Builders of packing lines want to end their lines with a machine that stacks cartons, and want to buy it complete. Today two people per shift lift cartons of up to 25 kg onto pallets. We supply these builders. They need a four-axis palletizing robot cell: an arm on its own stand, an infeed conveyor, a pallet place and the controls, which they bolt down inside their own fence.

Closed cartons arrive lengthwise but anywhere across the infeed, and leave stacked tight. Some builders will fit their own gripper. The hall is dry and dusty with card, at 5 to 40 °C, and works two shifts.

We build 160 cells a year. We weld, machine, bend sheet, paint and assemble in house. Foundries, forges, moulders, extruders, gear cutters, heat treaters and catalogue suppliers are within reach.

| Need | Target or limit |
|---|---|
| Heaviest carton; load at the tool flange | 25 kg; 30 kg |
| Carton; pallet | 490 x 290 x 395 mm; 1,000 x 800 x 150 mm |
| Stack | five to a layer, three layers, gaps of 10 mm at most |
| Reach from the arm's turning axis, at its best height | 1.7 m at least |
| Rate | 8 cartons a minute |
| Floor taken by the standing equipment | 2.2 x 4.1 m |
| Headroom | 3.3 m |
| Mass without pallet and cartons | 700 kg at most |
| Top of the infeed line's rollers | 600 mm |
| Tool flange | ISO 9409-1-80-6-M8 |
| Supply | 380 V three-phase, 6 kVA; air at 6 bar |
| Safety | ISO 10218 |
| Cost to build | 16,000 dollars |

The designer's answer:

**Where the shoulder must stand**

The stack sets the geometry. With the pallet beside the arm, the farthest carton lies 1.42 m from the turning axis. The lowest lift is at the top of the first layer, 545 mm up. The highest comes when a carton crosses the finished stack at 1,335 mm, which puts its top near 1,800. My tool hangs 410 mm below the wrist pivot, so the pivot works between 955 and about 2,200 mm. I put the shoulder between them, at 1,650.

The upper arm is 800 mm and the forearm 900. I let the angle between them open to 145°, which spans 1.62 m. The shoulder sits 150 mm ahead of the turning axis and the tool 120 ahead of the wrist, so the reach is 1.89 m. At the first layer the shoulder's range of 86° forward cuts this to 1.56 m, where the farthest carton of that layer needs 1.35.

**Keeping weight off the arm**

A carton of 25 kg and a head of 7 make 32 kg at the flange. The obvious layout puts a motor at the elbow. That drive weighs 27 kg and costs the shoulder 27 x 9.81 x 0.8 = 212 N m. Its reaction, about 405 N m at full reach, also lands on the upper arm. With the 680 N m that I estimate for the rest, the shoulder would hold about 1,300 N m, and the reducer I want is rated at 784.

So both motors sit on the turret, face to face on the shoulder's axis. The left one turns the upper arm. The right one turns a 250 mm crank, and a push rod carries its motion to the forearm's tail. The shoulder then holds its 680 N m and the crank drive 405. One type of motor and one 121:1 cycloidal reducer serve both, which also suits the cost aim.

The push rod is worst off when the arms stand at 35° or 145°, where the crank's lever shrinks to 250 x sin 35° = 143 mm. The drive's peak of 1,500 N m then pulls 10.5 kN. A 6205 ball bearing, at about 7.8 kN static, won't do there, so the push rod gets cylindrical roller bearings of the same size, good for 27 kN.

**A level carton without a fifth motor**

The carton must stay level. A wrist motor could do it, but pushing the load outward at 10 m/s² while lifting it, with the carton's middle 0.6 m below the pivot and 0.12 m ahead of it, loads that axis with about 220 N m. That asks for a larger drive than the flange's, out where weight hurts most. Two parallelograms cost four welded rod eyes, two tubes and an iron triangle at the elbow, and need no control.

Their levers must never line up with the rods. I set the rear one 33° above level and the front one 35°, so at least 15° remains at both ends of travel. A level rear lever would leave 4°. At the worst angle the rods carry about 3 kN, which 6205 bearings take. The rear rod has one bend of 8°, because a straight one would strike the crank motor's adapter when the end stops give way.

**Turning the waist and the flange**

At full reach, 10 m/s² sideways on 32 kg takes 32 x 10 x 1.89 = 605 N m at the waist. The drive peaks at 1,500, which leaves the rest for the arm's own inertia. A hollow cycloidal reducer behind a 24:88 gear pair gives 135:1, or 133°/s from 3,000 rpm. I chose it hollow so that the cables rise through the axis. The tilt on its bearings, about 2,450 N m by my estimate, stays under their 3,920.

The flange's strain-wave unit sets the 10 m/s². Carton and head tilt its bearing by about 142 N m, and it allows 156.

**What is cast, and in what**

Upper arm, forearm, push rod and wrist housing are sand-cast in A356. At 160 a year a pattern pays for itself and a die does not. The foundry asks for 1.5° of draft, cores that reach the outside, and walls of about 9 mm in the upper arm and 7 in the forearm. In iron the upper arm would gain some 33 kg and add about 130 N m at the shoulder, past the reducer's rating.

Turret, crank and triangle are ductile iron. A run-on at full speed puts an estimated 250 J into one polyurethane pad and some 45 kN into the stop behind it, and grey iron would crack there. The pads are six equal blocks of 60 x 32 x 25 mm.

Pins and shafts are turned from 42CrMo4. The pedestal stands on four welded posts of 80 x 3 tube, with sheet panels, since a solid column would spend the mass limit on nothing useful. Wrist and triangle share one bearing size, one spacer and one seal cover, and all six rod ends share cap, seal and washer.

**Meeting the carton**

Gaps of 10 mm leave no room for jaws beside a carton, so it is held from above by vacuum. Forty cups of 38 mm at -0.6 bar pull about 68 N each, 2.7 kN in all. The carton needs 25 x 12.8 = 320 N as it is lifted and, swung at 10 m/s² with a friction of 0.5, 25 x (12.8 + 10 / 0.5) = 820 N, so many cups may leak on poor card. The manifold is a sawn three-chamber extrusion.

The carton must also lie in a known place. A pusher with its cylinder and valve would do that. Instead I lay the rollers 14° askew, so that each carton drifts against a guide on its way to the end stop. This costs 64 bevel washers and no extra drive. The angle also lines up each roller's inner sprocket with the next one's outer, so fifteen equal chains link the bed. One 120 W gearmotor drives it.

**Cables**

Eleven leads, the air hose and an earth lead among them, rise straight from a clamp on the skid to one on the turret. Over 1.1 m, 160° of waist makes 145° of twist a metre. The 30 mm bundle hangs in a 43 mm tube. The wrist's leads run in conduit through the upper arm and along the forearm, clamped on both sides of the shoulder and of the wrist's pivot.

**Building and mending it**

The skid, pedestal and riser are welded first. The waist is built as a unit and bolted on. The crank, with its push rod, and the upper arm then hang between the turret's cheeks while the reducers go in from outside. Forearm, triangle, wrist and the two levelling rods follow. Three rod pins are pressed in on the bench. The other three close loops on the standing robot, so they slide in and are screwed. A pin through the cheeks zeroes shoulder and crank. Grease goes into the three cycloidal reducers from outside, and the roller chains are changed from above once the guide and their cover are off.

**What the targets say**

- Load: not shown for the flange's bearing. A carton whose weight lies 40 mm off the cups' middle tilts it by 142 + 25 x 12.8 x 0.04 = 155 N m of 156, and the 142 must be worked out from the head's true mass. The drives are sized for 32 kg at the flange; a more uneven carton must swing more slowly, to spare the flange's bearing.
- Stack: met for reach at every layer. Gaps are drawn at 8 mm throughout; the tolerances of carton and placing must still be shown to fit in the other 2. Spread out, the three cartons laid crosswise would carry the layer above on their outer edges, but would stand 59 mm apart. Set close, they let the cartons above overhang by (988 - 886) / 2 = 51 mm at each end, and a trial stack has to show that the card bears it. Nothing locates the pallet yet: the stack leaves 6 mm of it free at each edge, so it needs floor stops.
- Reach: met, 1.89 m.
- Rate: to be tested. My cycle adds up to 6.3 s for a carton set on top of the full stack, and 7.5 are allowed; the first layer lies 1.2 m lower and takes longer, so its time has to be calculated from the drives' limits.
- Floor: met, about 1.9 x 3.8 m with the cabinet behind the arm.
- Headroom: met. The front rod's eye rises to 2.96 m at most.
- Mass: estimated at 549 kg; to be weighed. A piece-by-piece sum gives 630, still inside.
- Infeed height: met, 601 mm on adjustable feet.
- Tool flange: met, with six M8 on a circle of 80 mm, a rim of 100 and a recess of 50.
- Supply: to be tested. The motors' ratings add up to 6.5 kW, so 6 kVA relies on them not peaking together. Their draw over a cycle must be summed first, and capped if it exceeds that. The head runs on the 6 bar.
- Safety: to be tested. Two-channel stops, a safe limit on the waist and a brake test before each shift are provided; the fence is the site's. The stops' performance level, PL d, is still to be calculated.
- Dust, heat and two shifts: to be tested. Every arm pivot outside the bought reducers has a lip seal, and the cabinet's vents have filters. Bearing and gear life, and the cabinet's heat at 40 °C, need their own sums.
- Cost: not costed; bought and cast parts need quotes against the 16,000 dollars. The shared drives, the passive levelling and the askew rollers serve it.

Some thin margins stay open. The rear rod clears its neighbours by only 3 to 4 mm when the stops give, so the tolerances of its welds and bend must be added up. On the bed's sixteen rollers a carton drifts 244 mm sideways, and its play is about 200. Two rollers fewer would leave only 4 mm for slip, and a carton could stop short of the guide. Whether the 244 - 200 = 44 mm are enough must be tried with smooth card, fed from a straight line along the far side. First-layer cartons lower than 300 mm are out of reach. The upper arm's stop nose is thick for its feeder, so the first casting should be X-rayed. No spring balances the arm, and only the brakes hold it with the power off.

Brakes alone won't do, since a falling arm could crush someone. Before each shift the controller loads the shoulder's and the crank's closed brakes with 850 and 510 N m, a quarter more than a carton at full reach asks, and the robot doesn't start if one slips.

Before anyone works under the arm or takes off a motor, it is driven to where it can't fall: between conveyor and pallet, with the upper arm 86° forward and the forearm hanging plumb. Without its brake the shoulder then sinks 2° more, some 30 mm at the elbow, onto its front pad. Even the 680 N m of a loaded arm would press on that with only 680 / 0.131 = 5,200 N, and the stop behind it takes 45 kN. An arm that can't drive there must hang from a hoist first.

design.py (build123d, millimetres) builds the pieces and their assembly, and ends with product, the parts list, where each made piece names the folder of its shop programs. Its other words: bodies: what moves as one, the first standing still; joins: how the copies of a body hold; joints: a tree, each at 0 in the pose drawn; loops: pins that close a linkage; couples: gears, screws, belts and cables; cables: drawn only; order: each copy with the way it comes from, and how far; show: about six seconds of the product at work; stands: false if it is held, hung or bolted down; mounted: what a wall, door or bench holds; yearly: how many are made in a year; spec: the ratings, loads, sizes and flows of such a product; drives: what moves each axis; tools: tool points with their payload. Part 1 of 6:

FILE: design.py
"""Four-axis palletizing cell: a 30 kg linkage arm on a cabinet pedestal, with vacuum head, roller conveyor and pallet."""

import math
from bisect import bisect
from functools import cache
from itertools import accumulate

from build123d import *


def polar(radius, angle, origin=(0, 0)):
    return origin[0] + radius * math.cos(math.radians(angle)), origin[1] + radius * math.sin(math.radians(angle))


def circle(diameter, count, start=0):
    return [polar(diameter / 2, start + 360 * k / count) for k in range(count)]


def corners(x, y):
    return [(x, y), (-x, y), (-x, -y), (x, -y)]


# ---- Threads and fits ----
PITCH = {3: 0.5, 4: 0.7, 5: 0.8, 6: 1.0, 8: 1.25, 10: 1.5, 12: 1.75, 16: 2.0}
CORE = {3: 2.5, 4: 3.3, 5: 4.2, 6: 5.0, 8: 6.8, 10: 8.5, 12: 10.2, 16: 14.0}
CLEAR = {3: 3.4, 4: 4.5, 5: 5.5, 6: 6.6, 8: 9.0, 10: 11.0, 12: 13.5, 16: 17.5}
FINE = 1.5  # pitch of the lock nuts
SLIP, WIDE_SLIP = 0.04, 0.12  # off a spigot; off a reducer's case, or a spigot in a bearing's seat
SEAT_FITS = {"R7": 0.045, "P7": 0.035, "N7": 0.025}  # mean undersize of an outer ring's seat in aluminium, iron and steel; R7 is still tight when it is 25 K warm
SNUG, SLIDE, PRESS = 0.01, 0.02, 0.04  # on the journal of a pressed bearing; off a ground pin or journal that slides in (g6); on a pressed pin
LEAD_IN, STOCK, DRAFT = 0.5, 3, math.tan(math.radians(1.5))
CLINCH = {4: (5.4, 7.9, 2), 5: (6.4, 8.7, 2), 6: (8.7, 11, 4)}  # self-clinching nuts: hole, across, high
RIVET_NUT = {5: (7, 10), 8: (11, 14)}  # hole, long
STUD, GREASE_PLUG = (6, 12), (8, 8)  # earth studs and grease plugs: thread, long
GREASE_WAY = 6  # grease goes in at the motor's side of each cycloidal reducer, and out through its carrier
ZERO_PIN, ZERO_GAUGE = (8, 138), (5, 8, 45)  # the pin that zeroes J2 and J3: across, from their axis; the holes for the gauges of J1 and J4: across, deep, and apart at J4
RING_LEAD_IN = (3, 20)  # where an O-ring enters a bore: long, degrees
DIAMOND_LAND, DIAMOND_FLANK, DIAMOND_SUNK = {5: 1, 6: 1, 8: 1.6, 10: 2}, 30, 1  # a diamond pin's head: its lands' width; its flanks' angle; how far it begins below the face
DIAMOND_PRESS = 0.02  # on its shank: p6 is always tight in H7, so the lands stay as they were set
MOTOR_CORD, MOTOR_GLAND = 1.5, (4.3, 1.2)  # the O-ring round a motor's spigot; its recess: wider than the spigot, deep

# ---- Linkage, as (y, z); x is across the arm, + on its left ----
BASE_Z, TURRET_Z = 1240, 1350
SHOULDER_OUT, SHOULDER_UP = 150, 300
UPPER_ARM, FOREARM, CRANK = 800, 900, 250
REAR_LEVER, REAR_ANGLE = 260, 33
FRONT_LEVER, FRONT_ANGLE = 280, 145
WRIST_OUT = 120
LEAN, DROP = 16, 29  # the upper arm leans back, the forearm points down
J2_RANGE, J3_RANGE = (-40, 86), (-20, 106)  # forward of upright; below level. They lay a bottom layer of cartons from 300 high
J2_STOPS, J3_STOPS, CLOSED, OPENED = (-42, 88), (-23, 107), 34, 146  # where the buffers meet: on each axis, and as angles between the arms
RISE = 90 - LEAN
SHOULDER = (-SHOULDER_OUT, TURRET_Z + SHOULDER_UP)
ELBOW = polar(UPPER_ARM, RISE, SHOULDER)
WRIST = polar(-FOREARM, DROP, ELBOW)
CRANK_PIN, TAIL_PIN = polar(CRANK, DROP, SHOULDER), polar(CRANK, DROP, ELBOW)
REAR_ARM, FRONT_ARM = polar(REAR_LEVER, REAR_ANGLE), polar(FRONT_LEVER, FRONT_ANGLE)
REAR_FOOT, REAR_TOP = polar(REAR_LEVER, REAR_ANGLE, SHOULDER), polar(REAR_LEVER, REAR_ANGLE, ELBOW)
FRONT_TOP, FRONT_FOOT = polar(FRONT_LEVER, FRONT_ANGLE, ELBOW), polar(FRONT_LEVER, FRONT_ANGLE, WRIST)

# ---- Skid, pedestal and riser ----
RAIL_W, RAIL_H, RAIL_WALL, RAIL_X, RAIL_Y = 80, 60, 3, 200, (-330, 1350)
SKID_W, SKID_L, SKID_T = 660, 820, 10
SKID_TOP = RAIL_H + SKID_T
ANCHORS, ANCHOR_FOOT, SKID_EARTH = corners(295, 375), (50, 10), (-135, 170)
PEDESTAL_W, PEDESTAL_D, PEDESTAL_TOP, TOP_T = 560, 580, 985, 25
POST, TUBE_WALL, TIE_W, TIE_H = 80, 3, 60, 50
POST_L = PEDESTAL_TOP - TOP_T - SKID_TOP
POSTS = corners((PEDESTAL_W - POST) / 2, (PEDESTAL_D - POST) / 2)
POST_MID = SKID_TOP + POST_L / 2
OPENING_W, OPENING_H = PEDESTAL_W - 2 * POST, POST_L - 2 * TIE_H
PANEL_T, PANEL_ROWS = 2, (-340, 0, 340)
DOOR_GAP, DOOR_SET = 2, 8
STOP_W, STOP_T = 25, 6
DOOR_SCREWS = [(s * (OPENING_W - STOP_W) / 2, z) for s in (-1, 1) for z in PANEL_ROWS]
PANEL_SCREWS = [(s * POSTS[0][1], z) for s in (-1, 1) for z in PANEL_ROWS]
HANDLE, HANDLES = (90, 38), [(-130, 118), (130, 118)]
VENT_AT, VENT_SLOT, VENT_GRID = (-50, -250), (50, 6), (58, 14, 3, 12)
RISER, RISER_WALL, RISER_R, RISER_PLATE_T, RISER_HOLE = 280, 6, 15, 20, 170
RISER_L = BASE_Z - RISER_PLATE_T - PEDESTAL_TOP
TOP_WINDOW = (250, 250, 30)
HARNESS_CLAMP, HANGER_T, HANGER_SCREWS = (30, 60, 6), 5, [(60, 0), (95, 0)]  # clamp: bore, high, its tapped plate
CLAMP_FOOT, HANGER_H, TURRET_BRACKET_H = (110, 70), 310, 28  # the foot of either bracket: reach, wide; the heights of their clamps
BRACKET_WING, BRACKET_EAR = [(51, 0), (110, 0), (110, 14), (62, 78), (19, 126), (3, 110), (51, 14)], (24, 64)  # the turret's bracket: outline of its side flange; its ear: wide, reach
LEAD_CLIP, LEAD_CLIP_AT = (17, 16, 1), (58, 51, 288)  # for the J2 motor's leads: bore, from its screw, thick; its place on the ear, and its angle
GUARD_W, GUARD_H, GUARD_WALL, GUARD_L, GUARD_Y, GUARD_Z, GUARD_EYE = 120, 100, 4, 200, -270, 95, 70
SOCKETS, SOCKET_SPANS, SOCKET_W, REAR_EARTH = [(-90, -270), (90, -270)], (103, 83), 36, (0, -330)  # power in size 16, signals in size 10: between their screws
SOCKET_SCREWS = [(x + dx, y + dy) for (x, y), span in zip(SOCKETS, SOCKET_SPANS) for dx, dy in corners(16, span / 2)]
AIR_PORT, REGULATOR_AT, REGULATOR_SCREWS = (-150, -120), (268, 325), [(-24, 0), (24, 0)]
BOARD, BOARD_T, BOARD_R, BOARD_HOLE, BOARD_SCREWS = (90, 60), 1.6, 2, 3.2, corners(40, 25)
BOARD_AT, BOARD_LIFT, BOARD_PLUG, CELL_Y, CELL_PEG = (60, -60), 10, 22, -13, (23.25, 6, 2.64)

# ---- Control cabinet ----
CABINET_W, CABINET_D, CABINET_H, CABINET_Y, CABINET_LIP = 500, 350, 1050, 1000, 35
CABINET_BOLTS = corners(RAIL_X, 120)
HINGES, HINGE_LEAF, HINGE_R, DOOR_SWING = [(CABINET_W / 2, z) for z in (-420, 0, 420)], (60, 5), 6, 120
DOOR_LEAF_SCREWS, SHELL_LEAF_SCREWS = ([(x, z) for z in (-18, 18)] for x in (-14, 30))  # from the door's corner
LOCKS, DOOR_SEAL, SEAL_SQUEEZED = [(-195, z) for z in (-330, 330)], (12, 5), 3.5
FILTER, FAN_SCREWS = (130, 150), corners(66, 76)
CABINET_VENTS, CABINET_VENT_GRID = [(-80, z) for z in (-100, 150, 400)], (58, 14, 2, 10)
CONTROLLER, CONTROLLER_SCREWS = (340, 260, 520), corners(140, 100)
LIGHT_AT, BUTTON_HOLE, FLOOR_T = (-200, 0), 22.5, 3
SCREEN, SCREEN_AT, SCREEN_SCREWS, PENDANT_SCREWS = (192, 138), (0, 380), corners(104, 77), [(0, -115), (0, 115)]
BUTTONS, STOP_BUTTON, ISOLATOR, PENDANT_AT = [(-80, 230), (0, 230)], (80, 230), (-150, 80), (90, 30)
TRUNK_GLANDS, GLAND_D = [(-90, -400), (0, -400), (90, -400)], 32
PENDANT_GLAND, SHELL_EARTH, PANEL_EARTH, MODE_SWITCH = (150, -440), (0, 120), (190, 170), (-150, 230)
MAINS_GLAND, GUARD_SOCKETS, ROUND_SOCKET = (-110, -440), [(y, -440) for y in (-20, 30, 80)], 12  # in the shell's side
MAIN_SWITCH, MAIN_SWITCH_SCREWS = (-ISOLATOR[0], ISOLATOR[1]), [(0, -30), (0, 30)]  # on the back wall, in line with its handle

# ---- Waist; heights from the turret's underside ----
BASE, BASE_T, BASE_R, BASE_LUG = 290, 25, 20, (140, 160)  # the lug carries the stop: wide, from the axis
BASE_BOLTS, BASE_DOWELS = corners(118, 118), [(-125, 0), (125, 0)]
BASE_TOP = BASE_Z + BASE_T - TURRET_Z
J1_CASE_D, J1_CASE_H, J1_SPIGOT, J1_SPIGOT_H, J1_CASE_SCREWS = 250, 72, 200, 10, circle(232, 12, 8)
J1_CARRIER_D, J1_PILOT, J1_CARRIER_SCREWS = 170, 3, circle(140, 9, 30)
J1_CARRIER_DOWEL_ANGLE, J1_CASE_DOWEL_ANGLE = 10, 203
J1_CARRIER_DOWEL, J1_CASE_DOWEL, J1_RING = polar(70, J1_CARRIER_DOWEL_ANGLE), polar(116, J1_CASE_DOWEL_ANGLE), (256, 32)  # the ring in the turret that takes the case's screws: across, high
J1_INPUT_D, J1_BORE, J1_INPUT, GEAR_SCREWS = 76, 54, (-25, 60), circle(65, 6)
TUBE_D, TUBE_BORE, TUBE_TOP, TUBE_FLANGE, TUBE_SCREWS = 50, 43, 120, (79, 6), circle(67, 4, 45)
TUBE_SEAL, TUBE_COLLAR, TUBE_CORD, TUBE_GROOVE = (TUBE_D, 65, 8), 40, 2.5, (31, 3.15)  # groove: height, wide
MODULE, PINION_TEETH, GEAR_TEETH, BACKLASH = 2, 24, 88, 0.1
GEAR_Z, GEAR_W, PINION_W, GEAR_PILOT, PINION_HUB = 57, 20, 25, 3, (36, 48.5)
J1_MOTOR_ANGLE, PAD_Z, PAD = 53, 110, 126
J1_MOTOR_AT = polar(MODULE * (PINION_TEETH + GEAR_TEETH) / 2, J1_MOTOR_ANGLE)
STOP_RADIUS, STOP_BLOCK, STOP_TONGUE, STOP_HOLES, STOP_SEAT = 143, (130, 20, 30), (24, 63), (-52, -28, 28, 52), 8  # foot: long, high, deep; tongue: wide, high
WAIST_STOP, WAIST_BUFFER, BUFFER_SCREW_Z = 162, (40, 8), 40  # where the dog meets the buffer; its height and back
WAIST_RANGE, WAIST_LIMITS = (-160, 160), (-15, 130)  # the robot's own; and what its safety controller allows in this cell
WAIST_FILL, WAIST_DRAIN, TURRET_EARTH = (-70, 70, 98), (0, 76, -14), (-42, 104, 106)  # the drain lies in the base plate
SIDE_PORTS, J1_ZERO, SIDE_BOSS_R = [(-20, 72, 157, 18), (-100, 24, 142, 36)], (-20, 22, 153), 9  # on the drum's left: y, height, face; plugs for the gear room's level and floor, with their bores' length
DOG_PAD = [(-157, -10), (-120, -10), (-120, 38), (-157, 34)]  # under the drum's front, for the waist's dog

# ---- Turret; rows: height, rear, front, right, left, fullness, widest line ----
DRUM = [(-STOCK, -146, 146, -146, 146, 2.7, 0), (30, -152, 152, -152, 152, 2.7, 0), (70, -154, 154, -154, 154, 2.7, 0), (98, -152, 152, -152, 152, 2.7, 0)]
DRUM_ROOM = [(14, -139, 139, -139, 139, 2.7, 0), (50, -144, 144, -144, 144, 2.7, 0), (87, -144, 144, -144, 144, 2.7, 0)]
CHEEK_IN, CHEEK_OUT, CHEEK_R, CHEEK_WALL = 105, 160, 155, 9
CHEEK = [(h, -5, front, CHEEK_IN - 40, out, 4, CHEEK_IN) for h, front, out in [(8, 100, 136), (70, 166, 149), (140, 232, 155), (220, 287, 157), (290, 305, 157), (455, 305, 157)]]
CHEEK_WINDOW, LIFT_EYE, LIFT_LUG = (-95, 142, 56), (-125, 505, 24), (119, 141, 124)

# ---- End stops of the arm. At full speed with the carton J2 or J3 brings 180 J, and weight and drive add 70 on the way. One pad of 95 Shore A takes that at 5.7 J/cm3:
# it gives 11 mm, or 5 degrees, with 45 kN at the end; turret and crank are of ductile iron, which takes the blow. ----
BUFFER, BUFFER_SCREWS, BUFFER_FLOOR, BUFFER_TAP = (60, 32, 25), [(-18, 0), (18, 0)], 8, (6, 15)  # long, wide, high; the screws' heads lie deeper than it gives
# J2's stop is a block on the left cheek, under the hub, with a pad on each face: a heel on the hub meets the rear one, and a nose on the arm's front the other
J2_BLOCK_ANGLE, J2_BLOCK, J2_BUFFER = 258, (112, 160, 56, 35), (131, 68)  # block: from and to which radius, thick, its inner end; pads: radius, z
J2_HEEL, J2_NOSE, J2_HORN_TOP = [(40, 4), (147, 4), (133, 34), (10, 44)], [(82, -88), (140, -26), (147, -4), (80, -4)], 99  # outward, and from the face that strikes
# J3's two pads ride on the crank: one comes down on a post on the drum, the other meets a lug on the right cheek
CRANK_BUFFERS, CRANK_BUFFER_Z = [(0, 175, -50), (30, 120, 20)], -84  # each seat: its angle to the crank, outward, aside
J3_POST, J3_LUG = [(-28, 4), (28, 4), (-4, 80), (-28, 64)], [(-27, 4), (24, 4), (-8, 55), (-65, 45)]  # along the face that is struck, and behind it

# ---- Shoulder drives, from the arm's middle plane outward ----
HUB_FACE, HUB_PILOT = 101, 4
CASE_D, CASE_FLANGE, CASE_SPIGOT, CARRIER_D = 190, (222, 16), (172, 8), 160
CASE_SCREWS = [p for k, p in enumerate(circle(206, 16)) if k % 4 != 2]
CARRIER_SCREWS, CARRIER_SEAT = circle(116, 6, 30), 166
CARRIER_DOWEL, CARRIER_DRAIN, HUB_PORT = (58, 0), (-58, 0), (106, 80)  # the upper arm's port: from the axis, its z
ADAPTER_D, ADAPTER_T = 250, 24
PORT_ANGLE, PORT_Z = 78.75, 15  # the grease inlet, between the screws
ADAPTER_Z = CHEEK_OUT + CASE_FLANGE[1]
MOTOR_Z = ADAPTER_Z + ADAPTER_T

# ---- Servo motors: square, spigot, its length, bolt circle, bolt, flange, shaft, its length, key; lengths of stator, brake, encoder ----
SERVO_180 = dict(square=176, spigot=114.3, pilot=3.2, pcd=200, bolt=12, flange=18, shaft=35, reach=65, key=(10, 3), stator=118, brake=38, encoder=30)
SERVO_130 = dict(square=130, spigot=110, pilot=6, pcd=145, bolt=8, flange=13, shaft=22, reach=55, key=(6, 2.5), stator=120, brake=34, encoder=28)
SERVO_60 = dict(square=60, spigot=50, pilot=3, pcd=70, bolt=5, flange=7, shaft=14, reach=30, key=(5, 2), stator=76, brake=28, encoder=20)

# ---- Upper arm, from the shoulder; rows: along, back, front, right, left, fullness, widest line ----
UPPER_MID = 20
UPPER = [(*row, UPPER_MID) for row in [(-105, -105, 105, -60, 97, 5), (10, -105, 105, -60, 97, 5), (130, -88, 90, -59, 95, 4.5), (260, -74, 76, -59, 88, 4), (400, -68, 68, -65, 82, 4),
                                       (500, -64, 64, -78, 86, 4.2), (590, -61, 61, -93, 95, 4.6), (680, -57, 57, -98, 98, 5), (790, -54, 54, -98, 98, 5), (854, -54, 54, -98, 98, 5)]]
UPPER_ROOM = [(*row, UPPER_MID) for row in [(30, -76, 76, -46, 58, 3.5), (130, -77, 79, -49, 83, 4), (260, -65, 67, -50, 79, 4), (400, -59, 59, -56, 73, 4),
                                            (500, -52, 54, -66, 75, 4), (560, -40, 42, -66, 70, 3.5), (610, -18, 18, -56, 60, 3)]]
HUB_ROOM, HUB_WALL, HUB_WINDOW, SIDE_WINDOW, SIDE_LAND = 168, 36, (-10, 124, 62), (285, 44, 76), (7, 90)  # the land round the side window: wide, its z
HUB_SLOT, CONDUIT_START, CONDUIT_SEAT = (143, 273, -18, 36), (152, 320), -35  # the conduit's slot: from and to which angle, z, wide; its first clamp, from the shoulder; z of both clamps' feet
HARNESS_EXIT = (565, 60, 48, 50.4)  # along, angle, across, to its bush
FORK_IN, FORK_OUT, FORK_BORE = 70, 102, 50
CROTCH = [(640, 14), (535, 75), (535, 100), (890, 100)]
ARM_BUFFERS = [(polar(CRANK, -CLOSED), 39.5, 96, -48, 0), (polar(CRANK, -OPENED, (UPPER_ARM, 0)), 36.5, 135, -4, 90)]  # the push rod's eye and the tail: centre, radius, way to the buffer, its z and turn

# ---- Forearm, from the elbow toward the tail; rows: along, belly, back, right, left, fullness, widest line ----
FORE = [(*row, 0) for row in [(-944, -44, 44, -27, 27, 5), (-870, -42, 46, -28, 28, 5), (-780, -32, 56, -34, 34, 4.5), (-620, -17, 84, -46, 46, 4.5), (-430, -8, 120, -54, 54, 4.5),
                              (-250, -12, 160, -57, 57, 4.5), (-110, -36, 182, -57, 57, 4.5), (0, -58, 180, -57, 57, 4.5), (75, -50, 162, -52, 52, 4.5), (140, -41, 128, -32, 20, 4.5),
                              (200, -36, 76, -30, 8, 4.5), (245, -36, 40, -30, 5, 4.5), (286, -36, 36, -30, 5, 4.5)]]
FORE_ROOM = [(*row, 0) for row in [(-835, -30, 42, -22, 22, 4), (-780, -25, 49, -27, 27, 4), (-620, -10, 77, -39, 39, 4), (-430, -1, 113, -47, 47, 4), (-250, -5, 153, -50, 50, 4),
                                   (-110, -28, 175, -50, 50, 4), (0, -44, 173, -50, 50, 4), (70, -40, 155, -44, 44, 4), (118, -34, 130, -28, 22, 4)]]
BELLY_WINDOWS = [(-690, 90, 40), (-250, 120, 56)]
ELBOW_HALF, NOSE_HALF = 61, 30
CLAMPS, CLAMP_SPAN, CLAMP_BORE, CLAMP_H = [(-150, 115, 61, 0), (-640, 28, 50, 30)], 52, 25, 35  # along, up, pad's face, tilt
CLAMP_W, CLAMP_SCREWS = 24, [(0, -CLAMP_SPAN / 2), (0, CLAMP_SPAN / 2)]

# ---- Pivots: bore, outside, width of bearings and seals; of the ISO 355 bearings also the cup's width, and the abutments of cup and cone ----
ELBOW_BEARING, ELBOW_SEAL, ELBOW_COVER, ELBOW_COVER_SCREWS = (40, 68, 19, 14.5, 61, 46), (50, 62, 7), (98, 5), circle(84, 4, 45)
WRIST_BEARING, WRIST_SEAL, WRIST_COVER, WRIST_COVER_SCREWS = (30, 55, 17, 13, 49, 36), (38, 50, 7), (80, 4), circle(68, 4, 45)
COVER_SPIGOT, TRIANGLE_RING = 7, 8
ELBOW_FLANGE, ELBOW_SHAFT_SCREWS, ELBOW_NUT = (86, 10), circle(68, 6), (30, 45, 9)
WRIST_FLANGE, WRIST_SHAFT_SCREWS, WRIST_NUT = (68, 9), circle(53, 4, 45), (25, 38, 9)
TRIANGLE_Z, TRIANGLE_MID, TRIANGLE_WEB = -148, -135, 18

# ---- Rod ends, from the lug's face toward the cap ----
LUG_T, LUG_R, PIN_D, PIN_HEAD = 40, 34, 32, (48, 6)
PIN_FLANGE, PIN_SCREWS = 62, circle(46, 3, 90)
EYE_GAP, EYE_T, EYE_D, EYE_NECK = 3, 30, 78, (40, 70)
ROD_BEARING, ROD_SEAL, ROD_SHOULDER, CAP_SCREWS, CAP_T = (25, 52, 15), (32, 47, 7), 13, circle(64, 3), 8
ROD_TUBE, WASHER_T, VENT, VENT_SET = (35, 30, 3), 4, 4, 40
REAR_BOW, REAR_BOW_R = 4, 200  # the rear rod's legs lean out by this angle, to one bend, so that it clears the J3 motor's adapter and the triangle's hub while J2's pads give
REAR_TUBE_SPAN = UPPER_ARM - 2 * EYE_NECK[1] * math.cos(math.radians(REAR_BOW))
CRANK_FACE, REAR_FACE, FRONT_FACE = -69, -165, -105
ROD_SPAN = EYE_T + 2 * EYE_GAP
TAIL_FACE, HORN_FACE = CRANK_FACE + ROD_SPAN, FRONT_FACE + ROD_SPAN
CRANK_MID, CRANK_HUB = -85, 88
PUSH = [(x, y0, y1, -13, 13, 3.5, 0) for x, y0, y1 in [(-10, -34, 30), (40, -62, 20), (110, -96, -8), (200, -112, -26), (330, -100, -24), (500, -72, -10), (680, -42, 10), (810, -22, 24)]]

# ---- Holes by which the long castings are screwed to their fixtures ----
UPPER_TOOLING, FORE_TOOLING, PUSH_TOOLING = [(140, -40), (140, 40), (720, 0)], [(-846, 2), (-30, 135), (185, 16)], [(70, -34), (730, -9)]

# ---- Wrist, from its pivot; rows: height, rear, front, right, left, fullness, widest line ----
HOUSING_FOOT, PRONG_IN, PRONG_OUT = -71, 37, 58
HOUSING = [(HOUSING_FOOT - STOCK, 62, 180, -59, 59, 2.8, 0), (-30, 63, 188, -60, 60, 3.4, 0), (15, 67, 190, -59, 59, 3.6, 0), (45, 73, 185, -56, 56, 3.5, 0), (117, 96, 177, -51, 51, 3.2, 0)]
HOUSING_ROOM = [(-50, 74, 172, -48, 48, 3.2, 0), (-20, 72, 180, -52, 52, 3.4, 0), (15, 74, 183, -52, 52, 3.6, 0), (45, 80, 178, -49, 49, 3.6, 0), (109, 101, 170, -45, 45, 3.4, 0)]
HORN_ROOT, HOUSING_WINDOW, WINDOW_FACE = (-160, 10), (-140, 57, 42), 62
SOCKET_PLATE, PLATE_SCREWS, J4_SOCKETS, SOCKET_ANGLE = (64, 2), circle(53, 3, 60), [(0, 11), (0, -11)], -75
WRIST_CLAMP, CONDUIT_ANGLE, CORE_VENT = (-90, -24, 68), -30, (-165, -10, 60)  # a plug closes the vent of the room's core
J4_PILOT, J4_ADAPTER, J4_CASE, J4_SCREWS = (84, 10), (112, 10), (106, 28), circle(96, 8, 22.5)
J4_SPIGOT, J4_OUTPUT, J4_OUTPUT_SCREWS, J4_MOTOR_ANGLE = 72, 68, circle(36, 6), 270
J4_DOWEL_ANGLE = 90
J4_DOWEL, J4_WASHER, FLANGE_RECESS = polar(28, J4_DOWEL_ANGLE), (20, 3), 6
FLANGE_D, FLANGE_T, FLANGE_CENTRING, FLANGE_SCREWS, FLANGE_DOWEL = 100, 20, 50, circle(80, 6, 30), (40, 0)  # ISO 9409-1-80-6-M8
J4_OUTPUT_Z = -(J4_ADAPTER[1] + J4_CASE[1] + 5)  # heights from the housing's foot
FLANGE_Z = J4_OUTPUT_Z + 3 - FLANGE_T

# ---- Vacuum head ----
STEM_FLANGE, STEM_NECK, STEM_BORE, STEM_D, STEM_WALL, STEM_L = (120, 12), 22, 36, 65, 10, 160
FOOT, FOOT_T, DRIVER_HOLE, GUSSET, GUSSET_T = (156, 130), 10, 9, (28, 130), 5
MANIFOLD_W, MANIFOLD_L, MANIFOLD_H, MANIFOLD_WALL, MANIFOLD_R, WEB, WEB_X = 230, 364, 40, 6, 3, 10, 66
FOOT_SCREWS = [(x, y) for x in (-WEB_X, WEB_X) for y in (-48, 0, 48)]
END_T, GASKET_T, GASKET_SQUEEZED = 5, 4, 3.2
END_SCREWS = [(x, 0) for x in (-(MANIFOLD_W - WEB) / 2, -WEB_X, WEB_X, (MANIFOLD_W - WEB) / 2)]
CUP_D, CUP_H, CUPS = 38, 35, [(44 * i, 46 * (j - 3.5)) for i in range(-2, 3) for j in range(8)]
EJECTOR, EJECTOR_AT, SWITCH_AT = (90, 44, 34), (0, -125), (50, 130)
EJECTOR_SCREWS, RIB = [(-34, 0), (34, 0)], 12
HOSE_CLIP = (13, 14, 1)  # bore, from its screw, thick
HEAD_Z = FLANGE_Z - STEM_FLANGE[1] - STEM_NECK - STEM_L - FOOT_T
CUP_FACE = HEAD_Z - MANIFOLD_H - CUP_H

# ---- Conveyor; y from its middle ----
CONVEYOR_Y, CONVEYOR_L, SIDE_T, SIDE_LOW, SIDE_TOP = -1689, 1378, 3, 530, 620
NEAR_X, FAR_X, SIDE_FLANGE, SIDE_COVER, SIDE_LIP, TONGUE = 320, -287, 36, 76, 22, (62, 32)  # the near side's top is a lip, with a tongue for each guide post: long, wide
LINK, SPROCKET_R, HUB_R, CHAIN_W, CHAIN_H = 9.525, 20, 16, 13.5, 8.5  # ISO 606 06B-1 on 16 teeth: 13.5 over its pins, 3.3 more at the joint
ROLLER_SPAN, TRACK_GAP = 8 * LINK, 19
TRACKS = [-22 - k * TRACK_GAP for k in range(3)]  # along a roller, from the near side's web; the last is the drive's
# The rollers lie 14 degrees askew, so that each one's inner sprocket is in line with the next one's outer. On its 977 to the end stop a carton drifts 244 toward the guide, and it has 198 of play.
SKEW = math.atan2(TRACK_GAP, ROLLER_SPAN)
ROLLER_D, ROLLER_Z, ROLLER_COUNT, AXLE_D, DRIVEN = 50, 576, 16, 14, 12
ROLLERS = [-660 + k * ROLLER_SPAN / math.cos(SKEW) for k in range(ROLLER_COUNT)]  # where their axes meet the near side's web
BEVEL_WASHER, AXLE_HOLE, AXLE_COLLAR = (20, 5), 9.5, 5  # across, mean thickness
ENTRY_Y, ENTRY_END = -654, 40
LEG, LEG_WALL, LEGS, LEG_FOOT, BRACE_Z = 50, 2, corners(290, 574), 80, 135
PLUG_T, LEG_PLATE, BOLT_X, LEG_BOLT_Y = 20, (60, 110, 5), 303, 42
LEG_L = SIDE_LOW - LEG_PLATE[2] - LEG_FOOT - PLUG_T
CROSS, CROSS_Y, KEY_HOLE, STRETCHER = (40, 12), 664, 11, 40
COVER_X, COVER_LIP, COVER_SCREWS, ROLLER_GAP = 228, 90, [(306, y) for y in (-624, -228, 243, 624)], 4
COMB_X, COMB_FOOT, COMB_SCREWS = COVER_X + PANEL_T + 0.5, 36, [(256, y) for y in (-499, -150, 199, 499)]
DRIVE_DROP, MOTOR_FACE, BRACKET_SPAN, BRACKET_T = 17 * LINK, -90, (-60, 138), 4  # the motor's face lies along its roller, and the bracket's span across it
GUARD_MID, CHAIN_GUARD_W, GUARD_T, GUARD_LOW, GUARD_SCREW_Z = 341, 200, 1.5, 310, 336
GEARMOTOR_SCREWS, BRACKET_BOLTS, STAYS, STAY_BOLT_X = circle(104, 4, 45), (GUARD_MID - 70, GUARD_MID + 70), (GUARD_MID - 75, GUARD_MID + 75), 290
SPROCKET_HOLE, CHAIN_SLOT, TAKE_UP, BRACKET_EARTH = 56, (80, 36), 8, (-45, 85)
STAY_W, STAY_T, STAY_FOOT = 30, 5, 40
GUIDE_X, GUIDE_Z, GUIDE_L, GUIDE_Y, GUIDE_BAR, STRIP = 215, 666, 1358, -8, (10, 40), (20, 12, 6)
STRIP_SCREWS = (-619, -206, 206, 619)
GUIDE_POSTS, GUIDE_POST_X, GUIDE_POST, GUIDE_ROD = (-549, 0, 549), 275, (22, 66), (12, 80)
END_STOP, STOP_FACE, END_STOP_X, END_STOP_BOLTS, EYE_Y, EYE_HOLE = (280, 680), 675, 60, (-100, 100), 649, 18.5

# ---- Pallet and cartons ----
PALLET, PALLET_AT, PALLET_DECK, PALLET_FOOT = (800, 1000, 150), (1075, 270), 45, (130, 150)
CARTON, CARTON_GAP, LAYERS = (490, 290, 395), 8, 3


# ---- Sculpted bodies ----

def section(x, y0, y1, z0, z1, n, mid, slope, side):
    """The outline across X at x: y0 to y1 wide at height mid, z0 to z1 high. n: 2 an ellipse, 3 full, 6 nearly square; (above, below) if they differ. Both halves lean in from mid by slope, the draft."""
    y, half, edges = (y0 + y1) / 2, (y1 - y0) / 2, []
    for high, power in zip((z1 - mid, z0 - mid), n if isinstance(n, tuple) else (n, n)):
        if abs(high) < 1e-6:
            edges.append(Edge.make_line((x, y1, mid), (x, y0, mid)))
            continue
        lean = min(slope * abs(high), 0.6 * half)
        turns = [k * math.pi / 400 for k in range(401)]
        rise = [abs(math.sin(t)) ** (2 / power) if 0 < k < 400 else 0 for k, t in enumerate(turns)]
        fine = [Vector(x, y + (half - lean * r) * math.copysign(abs(math.cos(t)) ** (2 / power), math.cos(t)), mid + high * r) for t, r in zip(turns, rise)]
        run = [0, *accumulate((b - a).length for a, b in zip(fine, fine[1:]))]
        spots = [(bisect(run, s := run[-1] * k / 12) - 1, s) for k in range(1, 12)]
        points = [fine[0], *(fine[i] + (fine[i + 1] - fine[i]) * ((s - run[i]) / (run[i + 1] - run[i])) for i, s in spots), fine[-1]]
        ways = [Vector(0, -lean, way * high).normalized() * (run[-1] / 12) for way in (1, -1)]
        edges.append(Edge.make_spline(points, ways, parameters=list(range(13)), scale=False))
    return Wire([edges[side < 0], Edge.make_line((x, y0, mid), (x, y1, mid))] if side else edges)


def rounded(s, depth, how):
    """Rows that close the end s over depth: a "dome", a barrel about "y" or "z" (which narrows at its tip, for draft), or "flat" with an edge of that radius."""
    x, y0, y1, z0, z1, n, mid = s
    y, out = (y0 + y1) / 2, []
    for f in (0.12, 0.2, 0.3, 0.4, 0.5, 0.6, 0.7, 0.8, 0.87, 0.93, 0.97, 0.99, 1):
        fy, fz = {"dome": (f, f), "y": (1, f), "z": (f, 1 - (1 - f) ** 4 * 1.3), "flat": (1, 1)}[how]
        edge = abs(depth) * (1 - f) * (how == "flat")
        out.append((x + depth * (1 - math.sqrt(1 - f * f)), y + (y0 - y) * fy + edge, y + (y1 - y) * fy - edge, mid + (z0 - mid) * fz + edge, mid + (z1 - mid) * fz - edge, n, mid))
    return out


def even(rows):
    """Rows at even steps, on curves that pass through the given ones and never overshoot them: a loft through uneven sections bulges."""
    flat = [(*r[:5], *(r[5] if isinstance(r[5], tuple) else (r[5], r[5])), r[6]) for r in rows]
    steps = [math.hypot(b[0] - a[0], max(abs(v - u) for u, v in zip(a[1:5], b[1:5]))) for a, b in zip(flat, flat[1:])]
    rates = [[(v - u) / h for u, v in zip(a, b)] for a, b, h in zip(flat, flat[1:], steps)]
    slopes = [rates[0], *([2 * p * q / (p + q) if p * q > 0 else 0 for p, q in zip(a, b)] for a, b in zip(rates, rates[1:])), rates[-1]]
    out, count = [], min(max(round(sum(steps) / 15), 20), 40)
    for i in range(count):
        s, k = i * sum(steps) / (count - 1), 0
        while k < len(steps) - 1 and s > steps[k]:
            s, k = s - steps[k], k + 1
        t, h = s / steps[k], steps[k]
        r = [(1 + 2 * t) * (1 - t) ** 2 * a + t * (1 - t) ** 2 * h * p + t * t * (3 - 2 * t) * b + t * t * (t - 1) * h * q for a, b, p, q in zip(flat[k], flat[k + 1], slopes[k], slopes[k + 1])]
        out.append((*r[:5], (r[5], r[6]), r[7]))
    return out


def laid(rows, wall, start, end, past):
    rows = [(*r[:5], r[5] if len(r) > 5 else 2.5, r[6] if len(r) > 6 else (r[3] + r[4]) / 2) for r in rows]
    if wall:
        slope = lambda k, i: (rows[min(k + 1, len(rows) - 1)][i] - rows[max(k - 1, 0)][i]) / (rows[min(k + 1, len(rows) - 1)][0] - rows[max(k - 1, 0)][0])
        rows = [(r[0], *(r[i] + wall * math.hypot(1, slope(k, i)) * (1 if i % 2 else -1) for i in range(1, 5)), *r[5:]) for k, r in enumerate(rows)]
    for way, how in ((1, start), (-1, end)):
        first, rest = (rows[0], rows[1:]) if way > 0 else (rows[-1], rows[-2::-1])
        first = (first[0] + way * (wall if how else -past * bool(wall)), *first[1:])
        rows = ((rounded(first, way * max(how[0] - wall, 1), how[1]) if how else [first]) + rest)[::way]
    return even(rows)


def body(rows, wall=0.0, start=None, end=None, side=0, past=1.0, draft=1.5, at=Plane.XY):
    """A smooth solid along X through rows (x, y0, y1, z0, z1, n, mid); n and mid may be left off; mid = z0 (a flat bottom) is for solid bodies with square or dome ends only.
    start, end: (depth, "dome", "y", "z" or "flat") closes that end inside the first or last x, round or with an edge radius, and the next row lies further in than depth; None cuts it square and leaves it open.
    With wall: the room inside, which runs past an open end. side: 1 or -1 gives only what lies above or below mid; a room then reaches 1 past it, so that a half shell is the one less the other. at: where X, Y and Z lie."""
    rows = [(*r[:6], r[6] - side * bool(wall)) for r in laid(rows, wall, start, end, past)]
    near = [(rows[max(k - 1, 0)], rows[min(k + 1, len(rows) - 1)]) for k in range(len(rows))]
    steep = [min(math.hypot(1, max(abs(b[1] - a[1]), abs(b[2] - a[2])) / (b[0] - a[0])), 4) for a, b in near]
    return Solid.make_loft([at * section(*r, math.tan(math.radians(draft)) * s, side) for r, s in zip(rows, steep)])


# ---- Features that many pieces share ----

FLIP = Rot(180, 0, 0)
UPRIGHT = Plane((0, 0, 0), x_dir=(0, 1, 0), z_dir=(0, 0, 1))  # rows that rise in a piece whose Z is a pivot's direction
UP = Location(Plane((0, 0, 0), x_dir=(0, 0, 1), z_dir=(0, 1, 0)))  # the cell's x, y, z in such a piece
ON_FLOOR = (Align.CENTER, Align.CENTER, Align.MIN)
HANGING = (Align.CENTER, Align.CENTER, Align.MAX)


def lathe(points, lead_in=0.0):
    """Half a section (radius, z) to revolve about Z; its outside corners are chamfered by lead_in."""
    pts = [Vector(*p) for p in points]
    sense = sum(a.cross(b).Z for a, b in zip(pts, pts[1:] + pts[:1]))
    path = []
    for before, p, after in zip(pts[-1:] + pts, pts, pts[1:] + pts[:1]):
        a, b = before - p, after - p
        sharp = lead_in and p.X > 0 and b.cross(a).Z * sense > 0 and abs(a.dot(b)) < 1e-6 and min(a.length, b.length) > 2.2 * lead_in
        path += [p + a.normalized() * lead_in, p + b.normalized() * lead_in] if sharp else [p]
    with BuildSketch(Plane.XZ) as sketch:
        Polygon(*[(p.X, p.Y) for p in (path if sense > 0 else path[::-1])], align=None)
    return sketch.sketch


def spun(points):
    return Solid.revolve(lathe(points).face(), 360, Axis.Z)


def ring(bore, outside, z0, z1):
    return [(bore / 2, z0), (outside / 2, z0), (outside / 2, z1), (bore / 2, z1)]


def rod(d, z0, z1):
    return Solid.make_cylinder(d / 2, abs(z1 - z0), Plane((0, 0, min(z0, z1))))


def tapped(d, depth):
    """A blind thread from z = 0 down: drilled three pitches deeper, to the drill's point."""
    r, floor = CORE[d] / 2, -depth - 3 * PITCH[d]
    return spun([(0, 0), (d / 2, 0), (d / 2, -depth), (r, -depth), (r, floor), (0, floor - r * math.tan(math.radians(20)))])


def blind(d, depth, point=140):
    return spun([(0, 0), (d / 2, 0), (d / 2, -depth), (0, -depth - d / 2 / math.tan(math.radians(point / 2)))])


def sunk(d, through):
    """The seat of an ISO 10642 head."""
    top, r = 1.12 * d, CLEAR[d] / 2
    return spun([(0, 0), (top, 0), (r, r - top), (r, -through), (0, -through)])


def pocketed(d, depth, through):
    """The counterbore of an ISO 4762 head."""
    top, r = {5: 5, 6: 5.5, 8: 7.5, 12: 10}[d], CLEAR[d] / 2
    return spun([(0, 0), (top, 0), (top, -depth), (r, -depth), (r, -through), (0, -through)])


def seat(d, depth, lead_in=LEAD_IN):
    """A bore from z = 0 down, with its lead-in."""
    return spun([(0, 0), (d / 2 + lead_in, 0), (d / 2, -lead_in), (d / 2, -depth), (0, -depth)])


def ring_lead_in(d):
    """The cone that eases an O-ring into a bore, from z = 0 down."""
    long, angle = RING_LEAD_IN
    return spun([(0, 0), (d / 2 + long * math.tan(math.radians(angle)), 0), (d / 2, -long), (0, -long)])


def on(frame, points=((0, 0),), z=0):
    """Places at points of a frame's XY plane, lifted by z."""
    return [frame * Pos(x, y, z) for x, y in points]


def cut(tool, points=((0, 0),), z=0, frame=Location()):
    with Locations(*on(frame, points, z)):
        add(tool, mode=Mode.SUBTRACT)


def blend(feature, radius):
    """Adds a cast feature, with a fillet where it meets what is there."""
    add(feature)
    fillet(edges(Select.NEW), radius)


def hull(circles, grow=0.0, z=0.0):
    """The outline that is stretched round circles (x, y, radius), which are listed anticlockwise."""
    spans = []
    for (x0, y0, r0), (x1, y1, r1) in zip(circles, circles[1:] + circles[:1]):
        angle = math.degrees(math.atan2(y1 - y0, x1 - x0) - math.acos((r0 - r1) / math.hypot(x1 - x0, y1 - y0)))
        spans.append((angle, (*polar(r0 + grow, angle, (x0, y0)), z), (*polar(r1 + grow, angle, (x1, y1)), z)))
    edges = []
    for (x, y, r), (a0, _, start), (a1, end, far) in zip(circles, spans[-1:] + spans, spans):
        edges += [Edge.make_three_point_arc(start, (*polar(r + grow, a0 + (a1 - a0) % 360 / 2, (x, y)), z), end), Edge.make_line(end, far)]
    return Wire(edges)


def web(circles, z0, z1, mid, edge=3, way=1):
    """A cast plate round circles, drafted from the parting at mid, its edges rounded off; way -1 gives a window through one."""
    levels = [(z0, edge), (z0 + 0.3 * edge, 0.3 * edge), (z0 + edge, 0), (mid, 0), (z1 - edge, 0), (z1 - 0.3 * edge, 0.3 * edge), (z1, edge)]
    return Solid.make_loft([hull(circles, -way * (back + DRAFT * abs(z - mid)), z) for z, back in sorted(set(levels))], ruled=True)


def boss(r, z0, z1, mid, x=0, y=0):
    """A round cast boss, drafted both ways from the parting at mid."""
    wide = r + DRAFT * max(z1 - mid, mid - z0)
    rim = [(wide - DRAFT * abs(z - mid), z) for z in sorted({z0, mid, z1})]
    return Pos(x, y) * spun([(0, z0), *rim, (0, z1)])


def oval(plane, long, wide, depth):
    return Solid.extrude(plane * Face(hull([(-(long - wide) / 2, 0, wide / 2), ((long - wide) / 2, 0, wide / 2)])), plane.z_dir * depth)


def folded(points, t, plane=Plane.XY):
    """The section of a sheet whose outside runs anticlockwise through points, with square bends of inside radius t."""
    pts = [Vector(*p) for p in points]
    ins = [Vector(a.Y - b.Y, b.X - a.X).normalized() * t for a, b in zip(pts, pts[1:])]
    inner = [pts[0] + ins[0], *(p + a + b for p, a, b in zip(pts[1:-1], ins, ins[1:])), pts[-1] + ins[-1]]
    with BuildSketch(plane) as sketch:
        Polygon(*[(p.X, p.Y) for p in pts + inner[::-1]], align=None)
        for bends, radius in ((pts[1:-1], 2 * t), (inner[1:-1], t)):
            fillet([v for v in sketch.vertices() if any((Vector(v) - p).length < 1e-6 for p in bends)], radius)
    return sketch.sketch


def box_tube(w, h, wall, r=None):
    with BuildSketch() as sketch:
        RectangleRounded(w, h, r or 2 * wall)
        RectangleRounded(w - 2 * wall, h - 2 * wall, (r or 2 * wall) - wall, mode=Mode.SUBTRACT)
    return sketch.sketch


def tooth_ends(teeth, wide):
    """What the chamfers take off a gear's teeth."""
    tip = MODULE * (teeth + 2) / 2
    return [spun([(tip - 2, z - way), (tip + 1, z - way), (tip + 1, z + 2 * way)]) for z, way in ((0, 1), (wide, -1))]


def involute(teeth):
    """A spur gear's outline, a tooth on +X."""
    pitch = MODULE * teeth / 2
    base, root, tip = pitch * math.cos(math.radians(20)), pitch - 1.25 * MODULE, pitch + MODULE
    roll = lambda r: math.degrees(math.tan(a := math.acos(min(base / r, 1))) - a)
    half = lambda r: math.degrees((math.pi * MODULE - BACKLASH) / (4 * pitch)) + roll(pitch) - roll(r)
    low = max(base, root + 0.5)
    radii = [low + (tip - low) * k / 4 for k in range(5)]
    foot = half(low) + math.degrees(0.4 / root)
    edges = []
    for k in range(teeth):
        a = 360 * k / teeth
        up, down = [polar(r, a - half(r)) for r in radii], [polar(r, a + half(r)) for r in radii[::-1]]
        edges += [Edge.make_line(polar(root, a - foot), up[0]), Edge.make_spline([Vector(p) for p in up]), Edge.make_line(up[-1], down[0]), Edge.make_spline([Vector(p) for p in down]),
                  Edge.make_line(down[-1], polar(root, a + foot)), Edge.make_line(polar(root, a + foot), polar(root, a + 360 / teeth - foot))]
    return Face(Wire(edges))


# ---- Castings: each is its skin, with machining stock, less its cores. Z lies along the pivots. ----

J2_AT = (-SHOULDER_OUT, SHOULDER_UP)
REAR_LUG = polar(REAR_LEVER, REAR_ANGLE, J2_AT)
ON_PAD = UP * Pos(*J1_MOTOR_AT) * Rot(0, 0, J1_MOTOR_ANGLE)
ON_TURRET_BRACKET = UP * Pos(0, 0, PAD_Z) * Rot(0, 0, -90)
STOP_SCREWS = [(x, STOP_RADIUS) for x in STOP_HOLES]
ZERO_BOSS = polar(ZERO_PIN[1], 90, J2_AT)  # a pin through it finds the upper arm at J2 = 0, and the crank at J3 = 90
ON_SIDE_PORTS = [(Pos(y, z, face), long) for y, z, face, long in SIDE_PORTS]


def cast_block(points, z0, z1, mid):
    """A drafted block round the centres of its corners."""
    return web([(x, y, 4) for x, y in points], z0, z1, mid, edge=0)


def stop_pad(wide, deep, z0, z1, mid):
    """A cast block for a buffer to stand on; its face is y = 0, and looks toward -Y."""
    x = wide / 2 - 2
    return cast_block([(-x, 4), (x, 4), (x, deep), (-x, deep)], z0, z1, mid)


def on_flank(pad, z, mid):
    """The place at height z on the face of such a block, which is drafted from mid."""
    return pad * Plane((0, DRAFT * abs(z - mid), z), x_dir=(1, 0, 0), z_dir=(0, -1, math.copysign(DRAFT, z - mid))).location


def buffer_holes(frames):
    for frame in frames:
        cut(tapped(*BUFFER_TAP), BUFFER_SCREWS, frame=frame)


def grease_port(mouth, long):
    cut([rod(GREASE_PLUG[0], -12, 1), blind(CORE[GREASE_PLUG[0]], long, 118)], frame=mouth)


BLOCK_ROOT, ON_J2_BLOCK = CHEEK_IN + 4, Pos(*J2_AT) * Rot(0, 0, J2_BLOCK_ANGLE)
J2_BLOCK_CORNERS = [(sum(J2_BLOCK[:2]) / 2 + x, y) for x, y in corners((J2_BLOCK[1] - J2_BLOCK[0]) / 2 - 4, J2_BLOCK[2] / 2 - 4)]
ON_J2_SEATS = [on_flank(ON_J2_BLOCK * Pos(J2_BUFFER[0], 0) * Rot(0, 0, turn) * Pos(0, -J2_BLOCK[2] / 2), J2_BUFFER[1], BLOCK_ROOT) * Rot(0, 0, 90) for turn in (180, 0)]
CRANK_SEATS = [Rot(0, 0, angle) * Pos(x, y) * Rot(0, 0, 180 * (y < 0)) for angle, x, y in CRANK_BUFFERS]  # each looks toward its +Y
ON_CRANK_STOPS = [Pos(*J2_AT) * Rot(0, 0, stop) * frame * Pos(0, BUFFER[2]) for stop, frame in zip(J3_STOPS, CRANK_SEATS)]

@cache
def turret_skin():
    with BuildPart() as cheek:
        add(body(CHEEK, end=(CHEEK_R, "z"), side=1, at=UPRIGHT))
        blend(boss(ADAPTER_D / 2 - 2, CHEEK_IN + 2, CHEEK_OUT + STOCK, CHEEK_IN + 2, *J2_AT), 3)
        add(boss(12, CHEEK_IN + 1, CHEEK_OUT + STOCK, CHEEK_IN + 1, *ZERO_BOSS))
    lug = web([(J2_AT[0], J2_AT[1] + 125, 62), (*LIFT_EYE[:2], 28)], *LIFT_LUG)
    with BuildPart() as part:
        add(body(DRUM, end=(10, "flat"), at=UPRIGHT))
        for feature in (cheek.part, lug):
            add([feature, feature.mirror(Plane.XY)])
        add(web([(-55, 325, 58), (*REAR_LUG, LUG_R - 3)], -150, -128, -133))  # bracket of the rear rod
        add(boss(LUG_R, REAR_FACE - STOCK, REAR_FACE + LUG_T, -130, *REAR_LUG))
        add([frame * cast_block(outline, -BLOCK_ROOT, CRANK_BUFFER_Z + BUFFER[1] / 2 + 1, CRANK_BUFFER_Z) for frame, outline in zip(ON_CRANK_STOPS, (J3_POST, J3_LUG))])
        add(ON_J2_BLOCK * cast_block(J2_BLOCK_CORNERS, J2_BLOCK[3], BLOCK_ROOT, BLOCK_ROOT))
        add(cast_block(DOG_PAD, -STOP_BLOCK[0] / 2 - 4, STOP_BLOCK[0] / 2 + 4, 0))
        cut(rod(420, -20, -STOCK), frame=UP)
        add([boss(SIDE_BOSS_R, face - 16, face, face - 16, y, z) for y, z, face, *_ in (J1_ZERO, *SIDE_PORTS)])
        with Locations(ON_PAD):  # the J1 motor's block and pad
            add(web([(x, y, 22) for x, y in corners(50, 50)], 42, PAD_Z - 6, 70, edge=8))
            add(web([(x, y, 12) for x, y in corners(PAD / 2 - 12, PAD / 2 - 12)], PAD_Z - 14, PAD_Z + STOCK, PAD_Z - 10, edge=0))
        with Locations(UP):
            add(boss(43, 90, PAD_Z + STOCK, 90))
            add(boss(10, 90, TURRET_EARTH[2], 90, *TURRET_EARTH[:2]))
        with Locations(*on(ON_TURRET_BRACKET, HANGER_SCREWS)):
            add(boss(11, -20, STOCK, -20))
    return part.part


@cache
def turret_cores():
    """The gear room, and the hollow and bore of each cheek."""
    with BuildPart() as room:
        add(body(DRUM_ROOM, start=(6, "flat"), end=(6, "flat"), at=UPRIGHT))
        cut(rod(J1_RING[0], 0, J1_RING[1]), frame=UP)
        cut(web([(x, -STOP_RADIUS, 19) for x in STOP_HOLES[::3]], 0, 36, 0, edge=0), frame=UP)
        with Locations(UP):
            add(rod(J1_SPIGOT - 2 * STOCK, -40, 22))
            add(rod(J1_SPIGOT + 4, 18, 40))
            add(rod(J1_BORE + 2, 60, PAD_Z + 30))
        with Locations(ON_PAD):
            add(rod(72, 52, PAD_Z + 30))
            add(rod(54, 38, 60))
    with BuildPart() as hollow:
        add(body([(108, -5, 203, 65, 153, 4, CHEEK_IN), *CHEEK[2:]], CHEEK_WALL, end=(CHEEK_R, "z"), side=1, at=UPRIGHT))
        add(boss(114, 90, 170, 170, *J2_AT), mode=Mode.SUBTRACT)
        add(Pos(*ZERO_BOSS) * web([(0, -30, 12), (0, 20, 12)], 90, 170, 170, edge=0), mode=Mode.SUBTRACT)
        add(Solid.make_box(400, 200, 20, Plane((-350, 50, CHEEK_IN + CHEEK_WALL - 20))), mode=Mode.SUBTRACT)  # an inner wall makes a box of the cheek below its ring
        add(Pos(*J2_AT) * rod(CASE_D - 2 * STOCK, 95, CHEEK_OUT + STOCK + 1))
        add(Pos(*CHEEK_WINDOW[:2]) * rod(CHEEK_WINDOW[2], 95, CHEEK_OUT + STOCK + 1))
    into_ring = [(x - 10 * (x < J2_BUFFER[0]), y) for x, y in J2_BLOCK_CORNERS]
    backing = ON_J2_BLOCK * cast_block(into_ring, 90, 170, 170), ON_CRANK_STOPS[1] * cast_block(J3_LUG, -170, -90, -170)  # the stops reach through to the outer wall
    return room.part, hollow.part - backing[0], hollow.part.mirror(Plane.XY) - backing[1]


def make_turret():
    with BuildPart() as part:
        add(turret_skin())
        add(turret_cores(), mode=Mode.SUBTRACT)
        cut(rod(420, -10, 0), frame=UP)
        cut([rod(J1_SPIGOT, -19, 0), ring_lead_in(J1_SPIGOT)], frame=UP * FLIP)
        cut(tapped(10, 21), [(x, -y) for x, y in J1_CASE_SCREWS], frame=UP * FLIP)
        cut(tapped(12, 25), STOP_SCREWS, frame=UP * FLIP)
        cut(blind(6, 10), frame=UP * Pos(*J1_CASE_DOWEL) * FLIP)
        cut(Solid.make_box(PAD + 4, PAD + 4, 10, Plane((-PAD / 2 - 2, -PAD / 2 - 2, PAD_Z))), frame=ON_PAD)
        cut(rod(92, PAD_Z, PAD_Z + 10), frame=UP)
        cut(seat(TUBE_SEAL[1], TUBE_SEAL[2] + 1), z=PAD_Z, frame=UP)
        cut([rod(SERVO_130["spigot"], -SERVO_130["pilot"] - 1, 0), rod(SERVO_130["spigot"] + MOTOR_GLAND[0], -MOTOR_GLAND[1], 0)], z=PAD_Z, frame=ON_PAD)
        cut(tapped(6, 12), frame=UP * Pos(TURRET_EARTH))
        cut(rod(GREASE_PLUG[0], -13, 2), frame=UP * Pos(WAIST_FILL))
        for port in ON_SIDE_PORTS:
            grease_port(*port)
        cut(blind(*ZERO_GAUGE[:2]), frame=Pos(J1_ZERO))
        buffer_holes(ON_J2_SEATS)
        cut([rod(26, 0, 10), tapped(6, 13)], HANGER_SCREWS, frame=ON_TURRET_BRACKET)
        cut(tapped(8, 14), circle(SERVO_130["pcd"], 4, 45), PAD_Z, ON_PAD)
        for frame in (Pos(*J2_AT), Pos(*J2_AT) * FLIP):
            cut(rod(2 * CHEEK_R, CHEEK_OUT, CHEEK_OUT + 10), frame=frame)
            cut(seat(CASE_D, CHEEK_OUT - CHEEK_IN + 1, 1), z=CHEEK_OUT, frame=frame)
            cut(tapped(8, 17), CASE_SCREWS, CHEEK_OUT, frame)
        cut(rod(ZERO_PIN[0], -CHEEK_OUT, CHEEK_OUT), [ZERO_BOSS])
        cut(rod(LIFT_EYE[2], -150, 150), [LIFT_EYE[:2]])
        cut(rod(80, REAR_FACE - 10, REAR_FACE), [REAR_LUG])
        cut(seat(PIN_D, LUG_T + 1), z=-REAR_FACE, frame=Pos(*REAR_LUG) * FLIP)
    return part.part


PADS = [Pos(*polar(radius + BUFFER[2], angle, centre)) * Rot(0, 0, angle - 90) for centre, radius, angle, *_ in ARM_BUFFERS]
ON_PADS = [on_flank(pad, z, UPPER_MID) * Rot(0, 0, turn) for pad, (*_, z, turn) in zip(PADS, ARM_BUFFERS)]
J2_HORNS = [Rot(0, 0, J2_BLOCK_ANGLE - 90 - stop) * Pos(0, way * (J2_BLOCK[2] / 2 + BUFFER[2] - DRAFT * (BLOCK_ROOT - UPPER_MID))) for stop, way in zip(J2_STOPS, (1, -1))]
PORT_PAD = Pos(-HUB_PORT[0], 0) * Rot(0, 0, -90)
ARM_DRAIN = on_flank(PORT_PAD, HUB_PORT[1], UPPER_MID), HUB_PORT[0] + CARRIER_DRAIN[0] + GREASE_WAY  # mouth, length
ON_EXIT = Plane((HARNESS_EXIT[0], 0, UPPER_MID), x_dir=(0, 0, 1), z_dir=(*polar(1, HARNESS_EXIT[1]), 0)).location
ON_ARM_CLAMP, ON_SIDE_LAND = (Pos(SIDE_WINDOW[0], 0, z) for z in (CONDUIT_SEAT, SIDE_LAND[1]))  # the clamp goes in through the side window


def side_oval(grow=0):
    _, long, wide = SIDE_WINDOW
    return [(0, s * (wide - long) / 2, long / 2 + grow) for s in (-1, 1)]


def carrier_face(frame, drain):
    """The pilot of a shoulder reducer's carrier, with its dowel and the way to the grease outlet."""
    cut(seat(CARRIER_D, HUB_PILOT), z=HUB_FACE, frame=frame)
    cut(blind(10, 14), [CARRIER_DOWEL], HUB_FACE - HUB_PILOT, frame)
    cut(blind(GREASE_WAY, 20), [CARRIER_DRAIN], HUB_FACE - HUB_PILOT, frame)
    grease_port(*drain)


@cache
def buffer_pads():
    (long, wide, _), (back, tail) = BUFFER, (buffer[3] for buffer in ARM_BUFFERS)
    return PADS[0] * stop_pad(long, 44, back - wide / 2 - 2, UPPER_MID, UPPER_MID), PADS[1] * stop_pad(wide, 60, tail - long / 2 - 2, tail + long / 2 + 2, UPPER_MID)
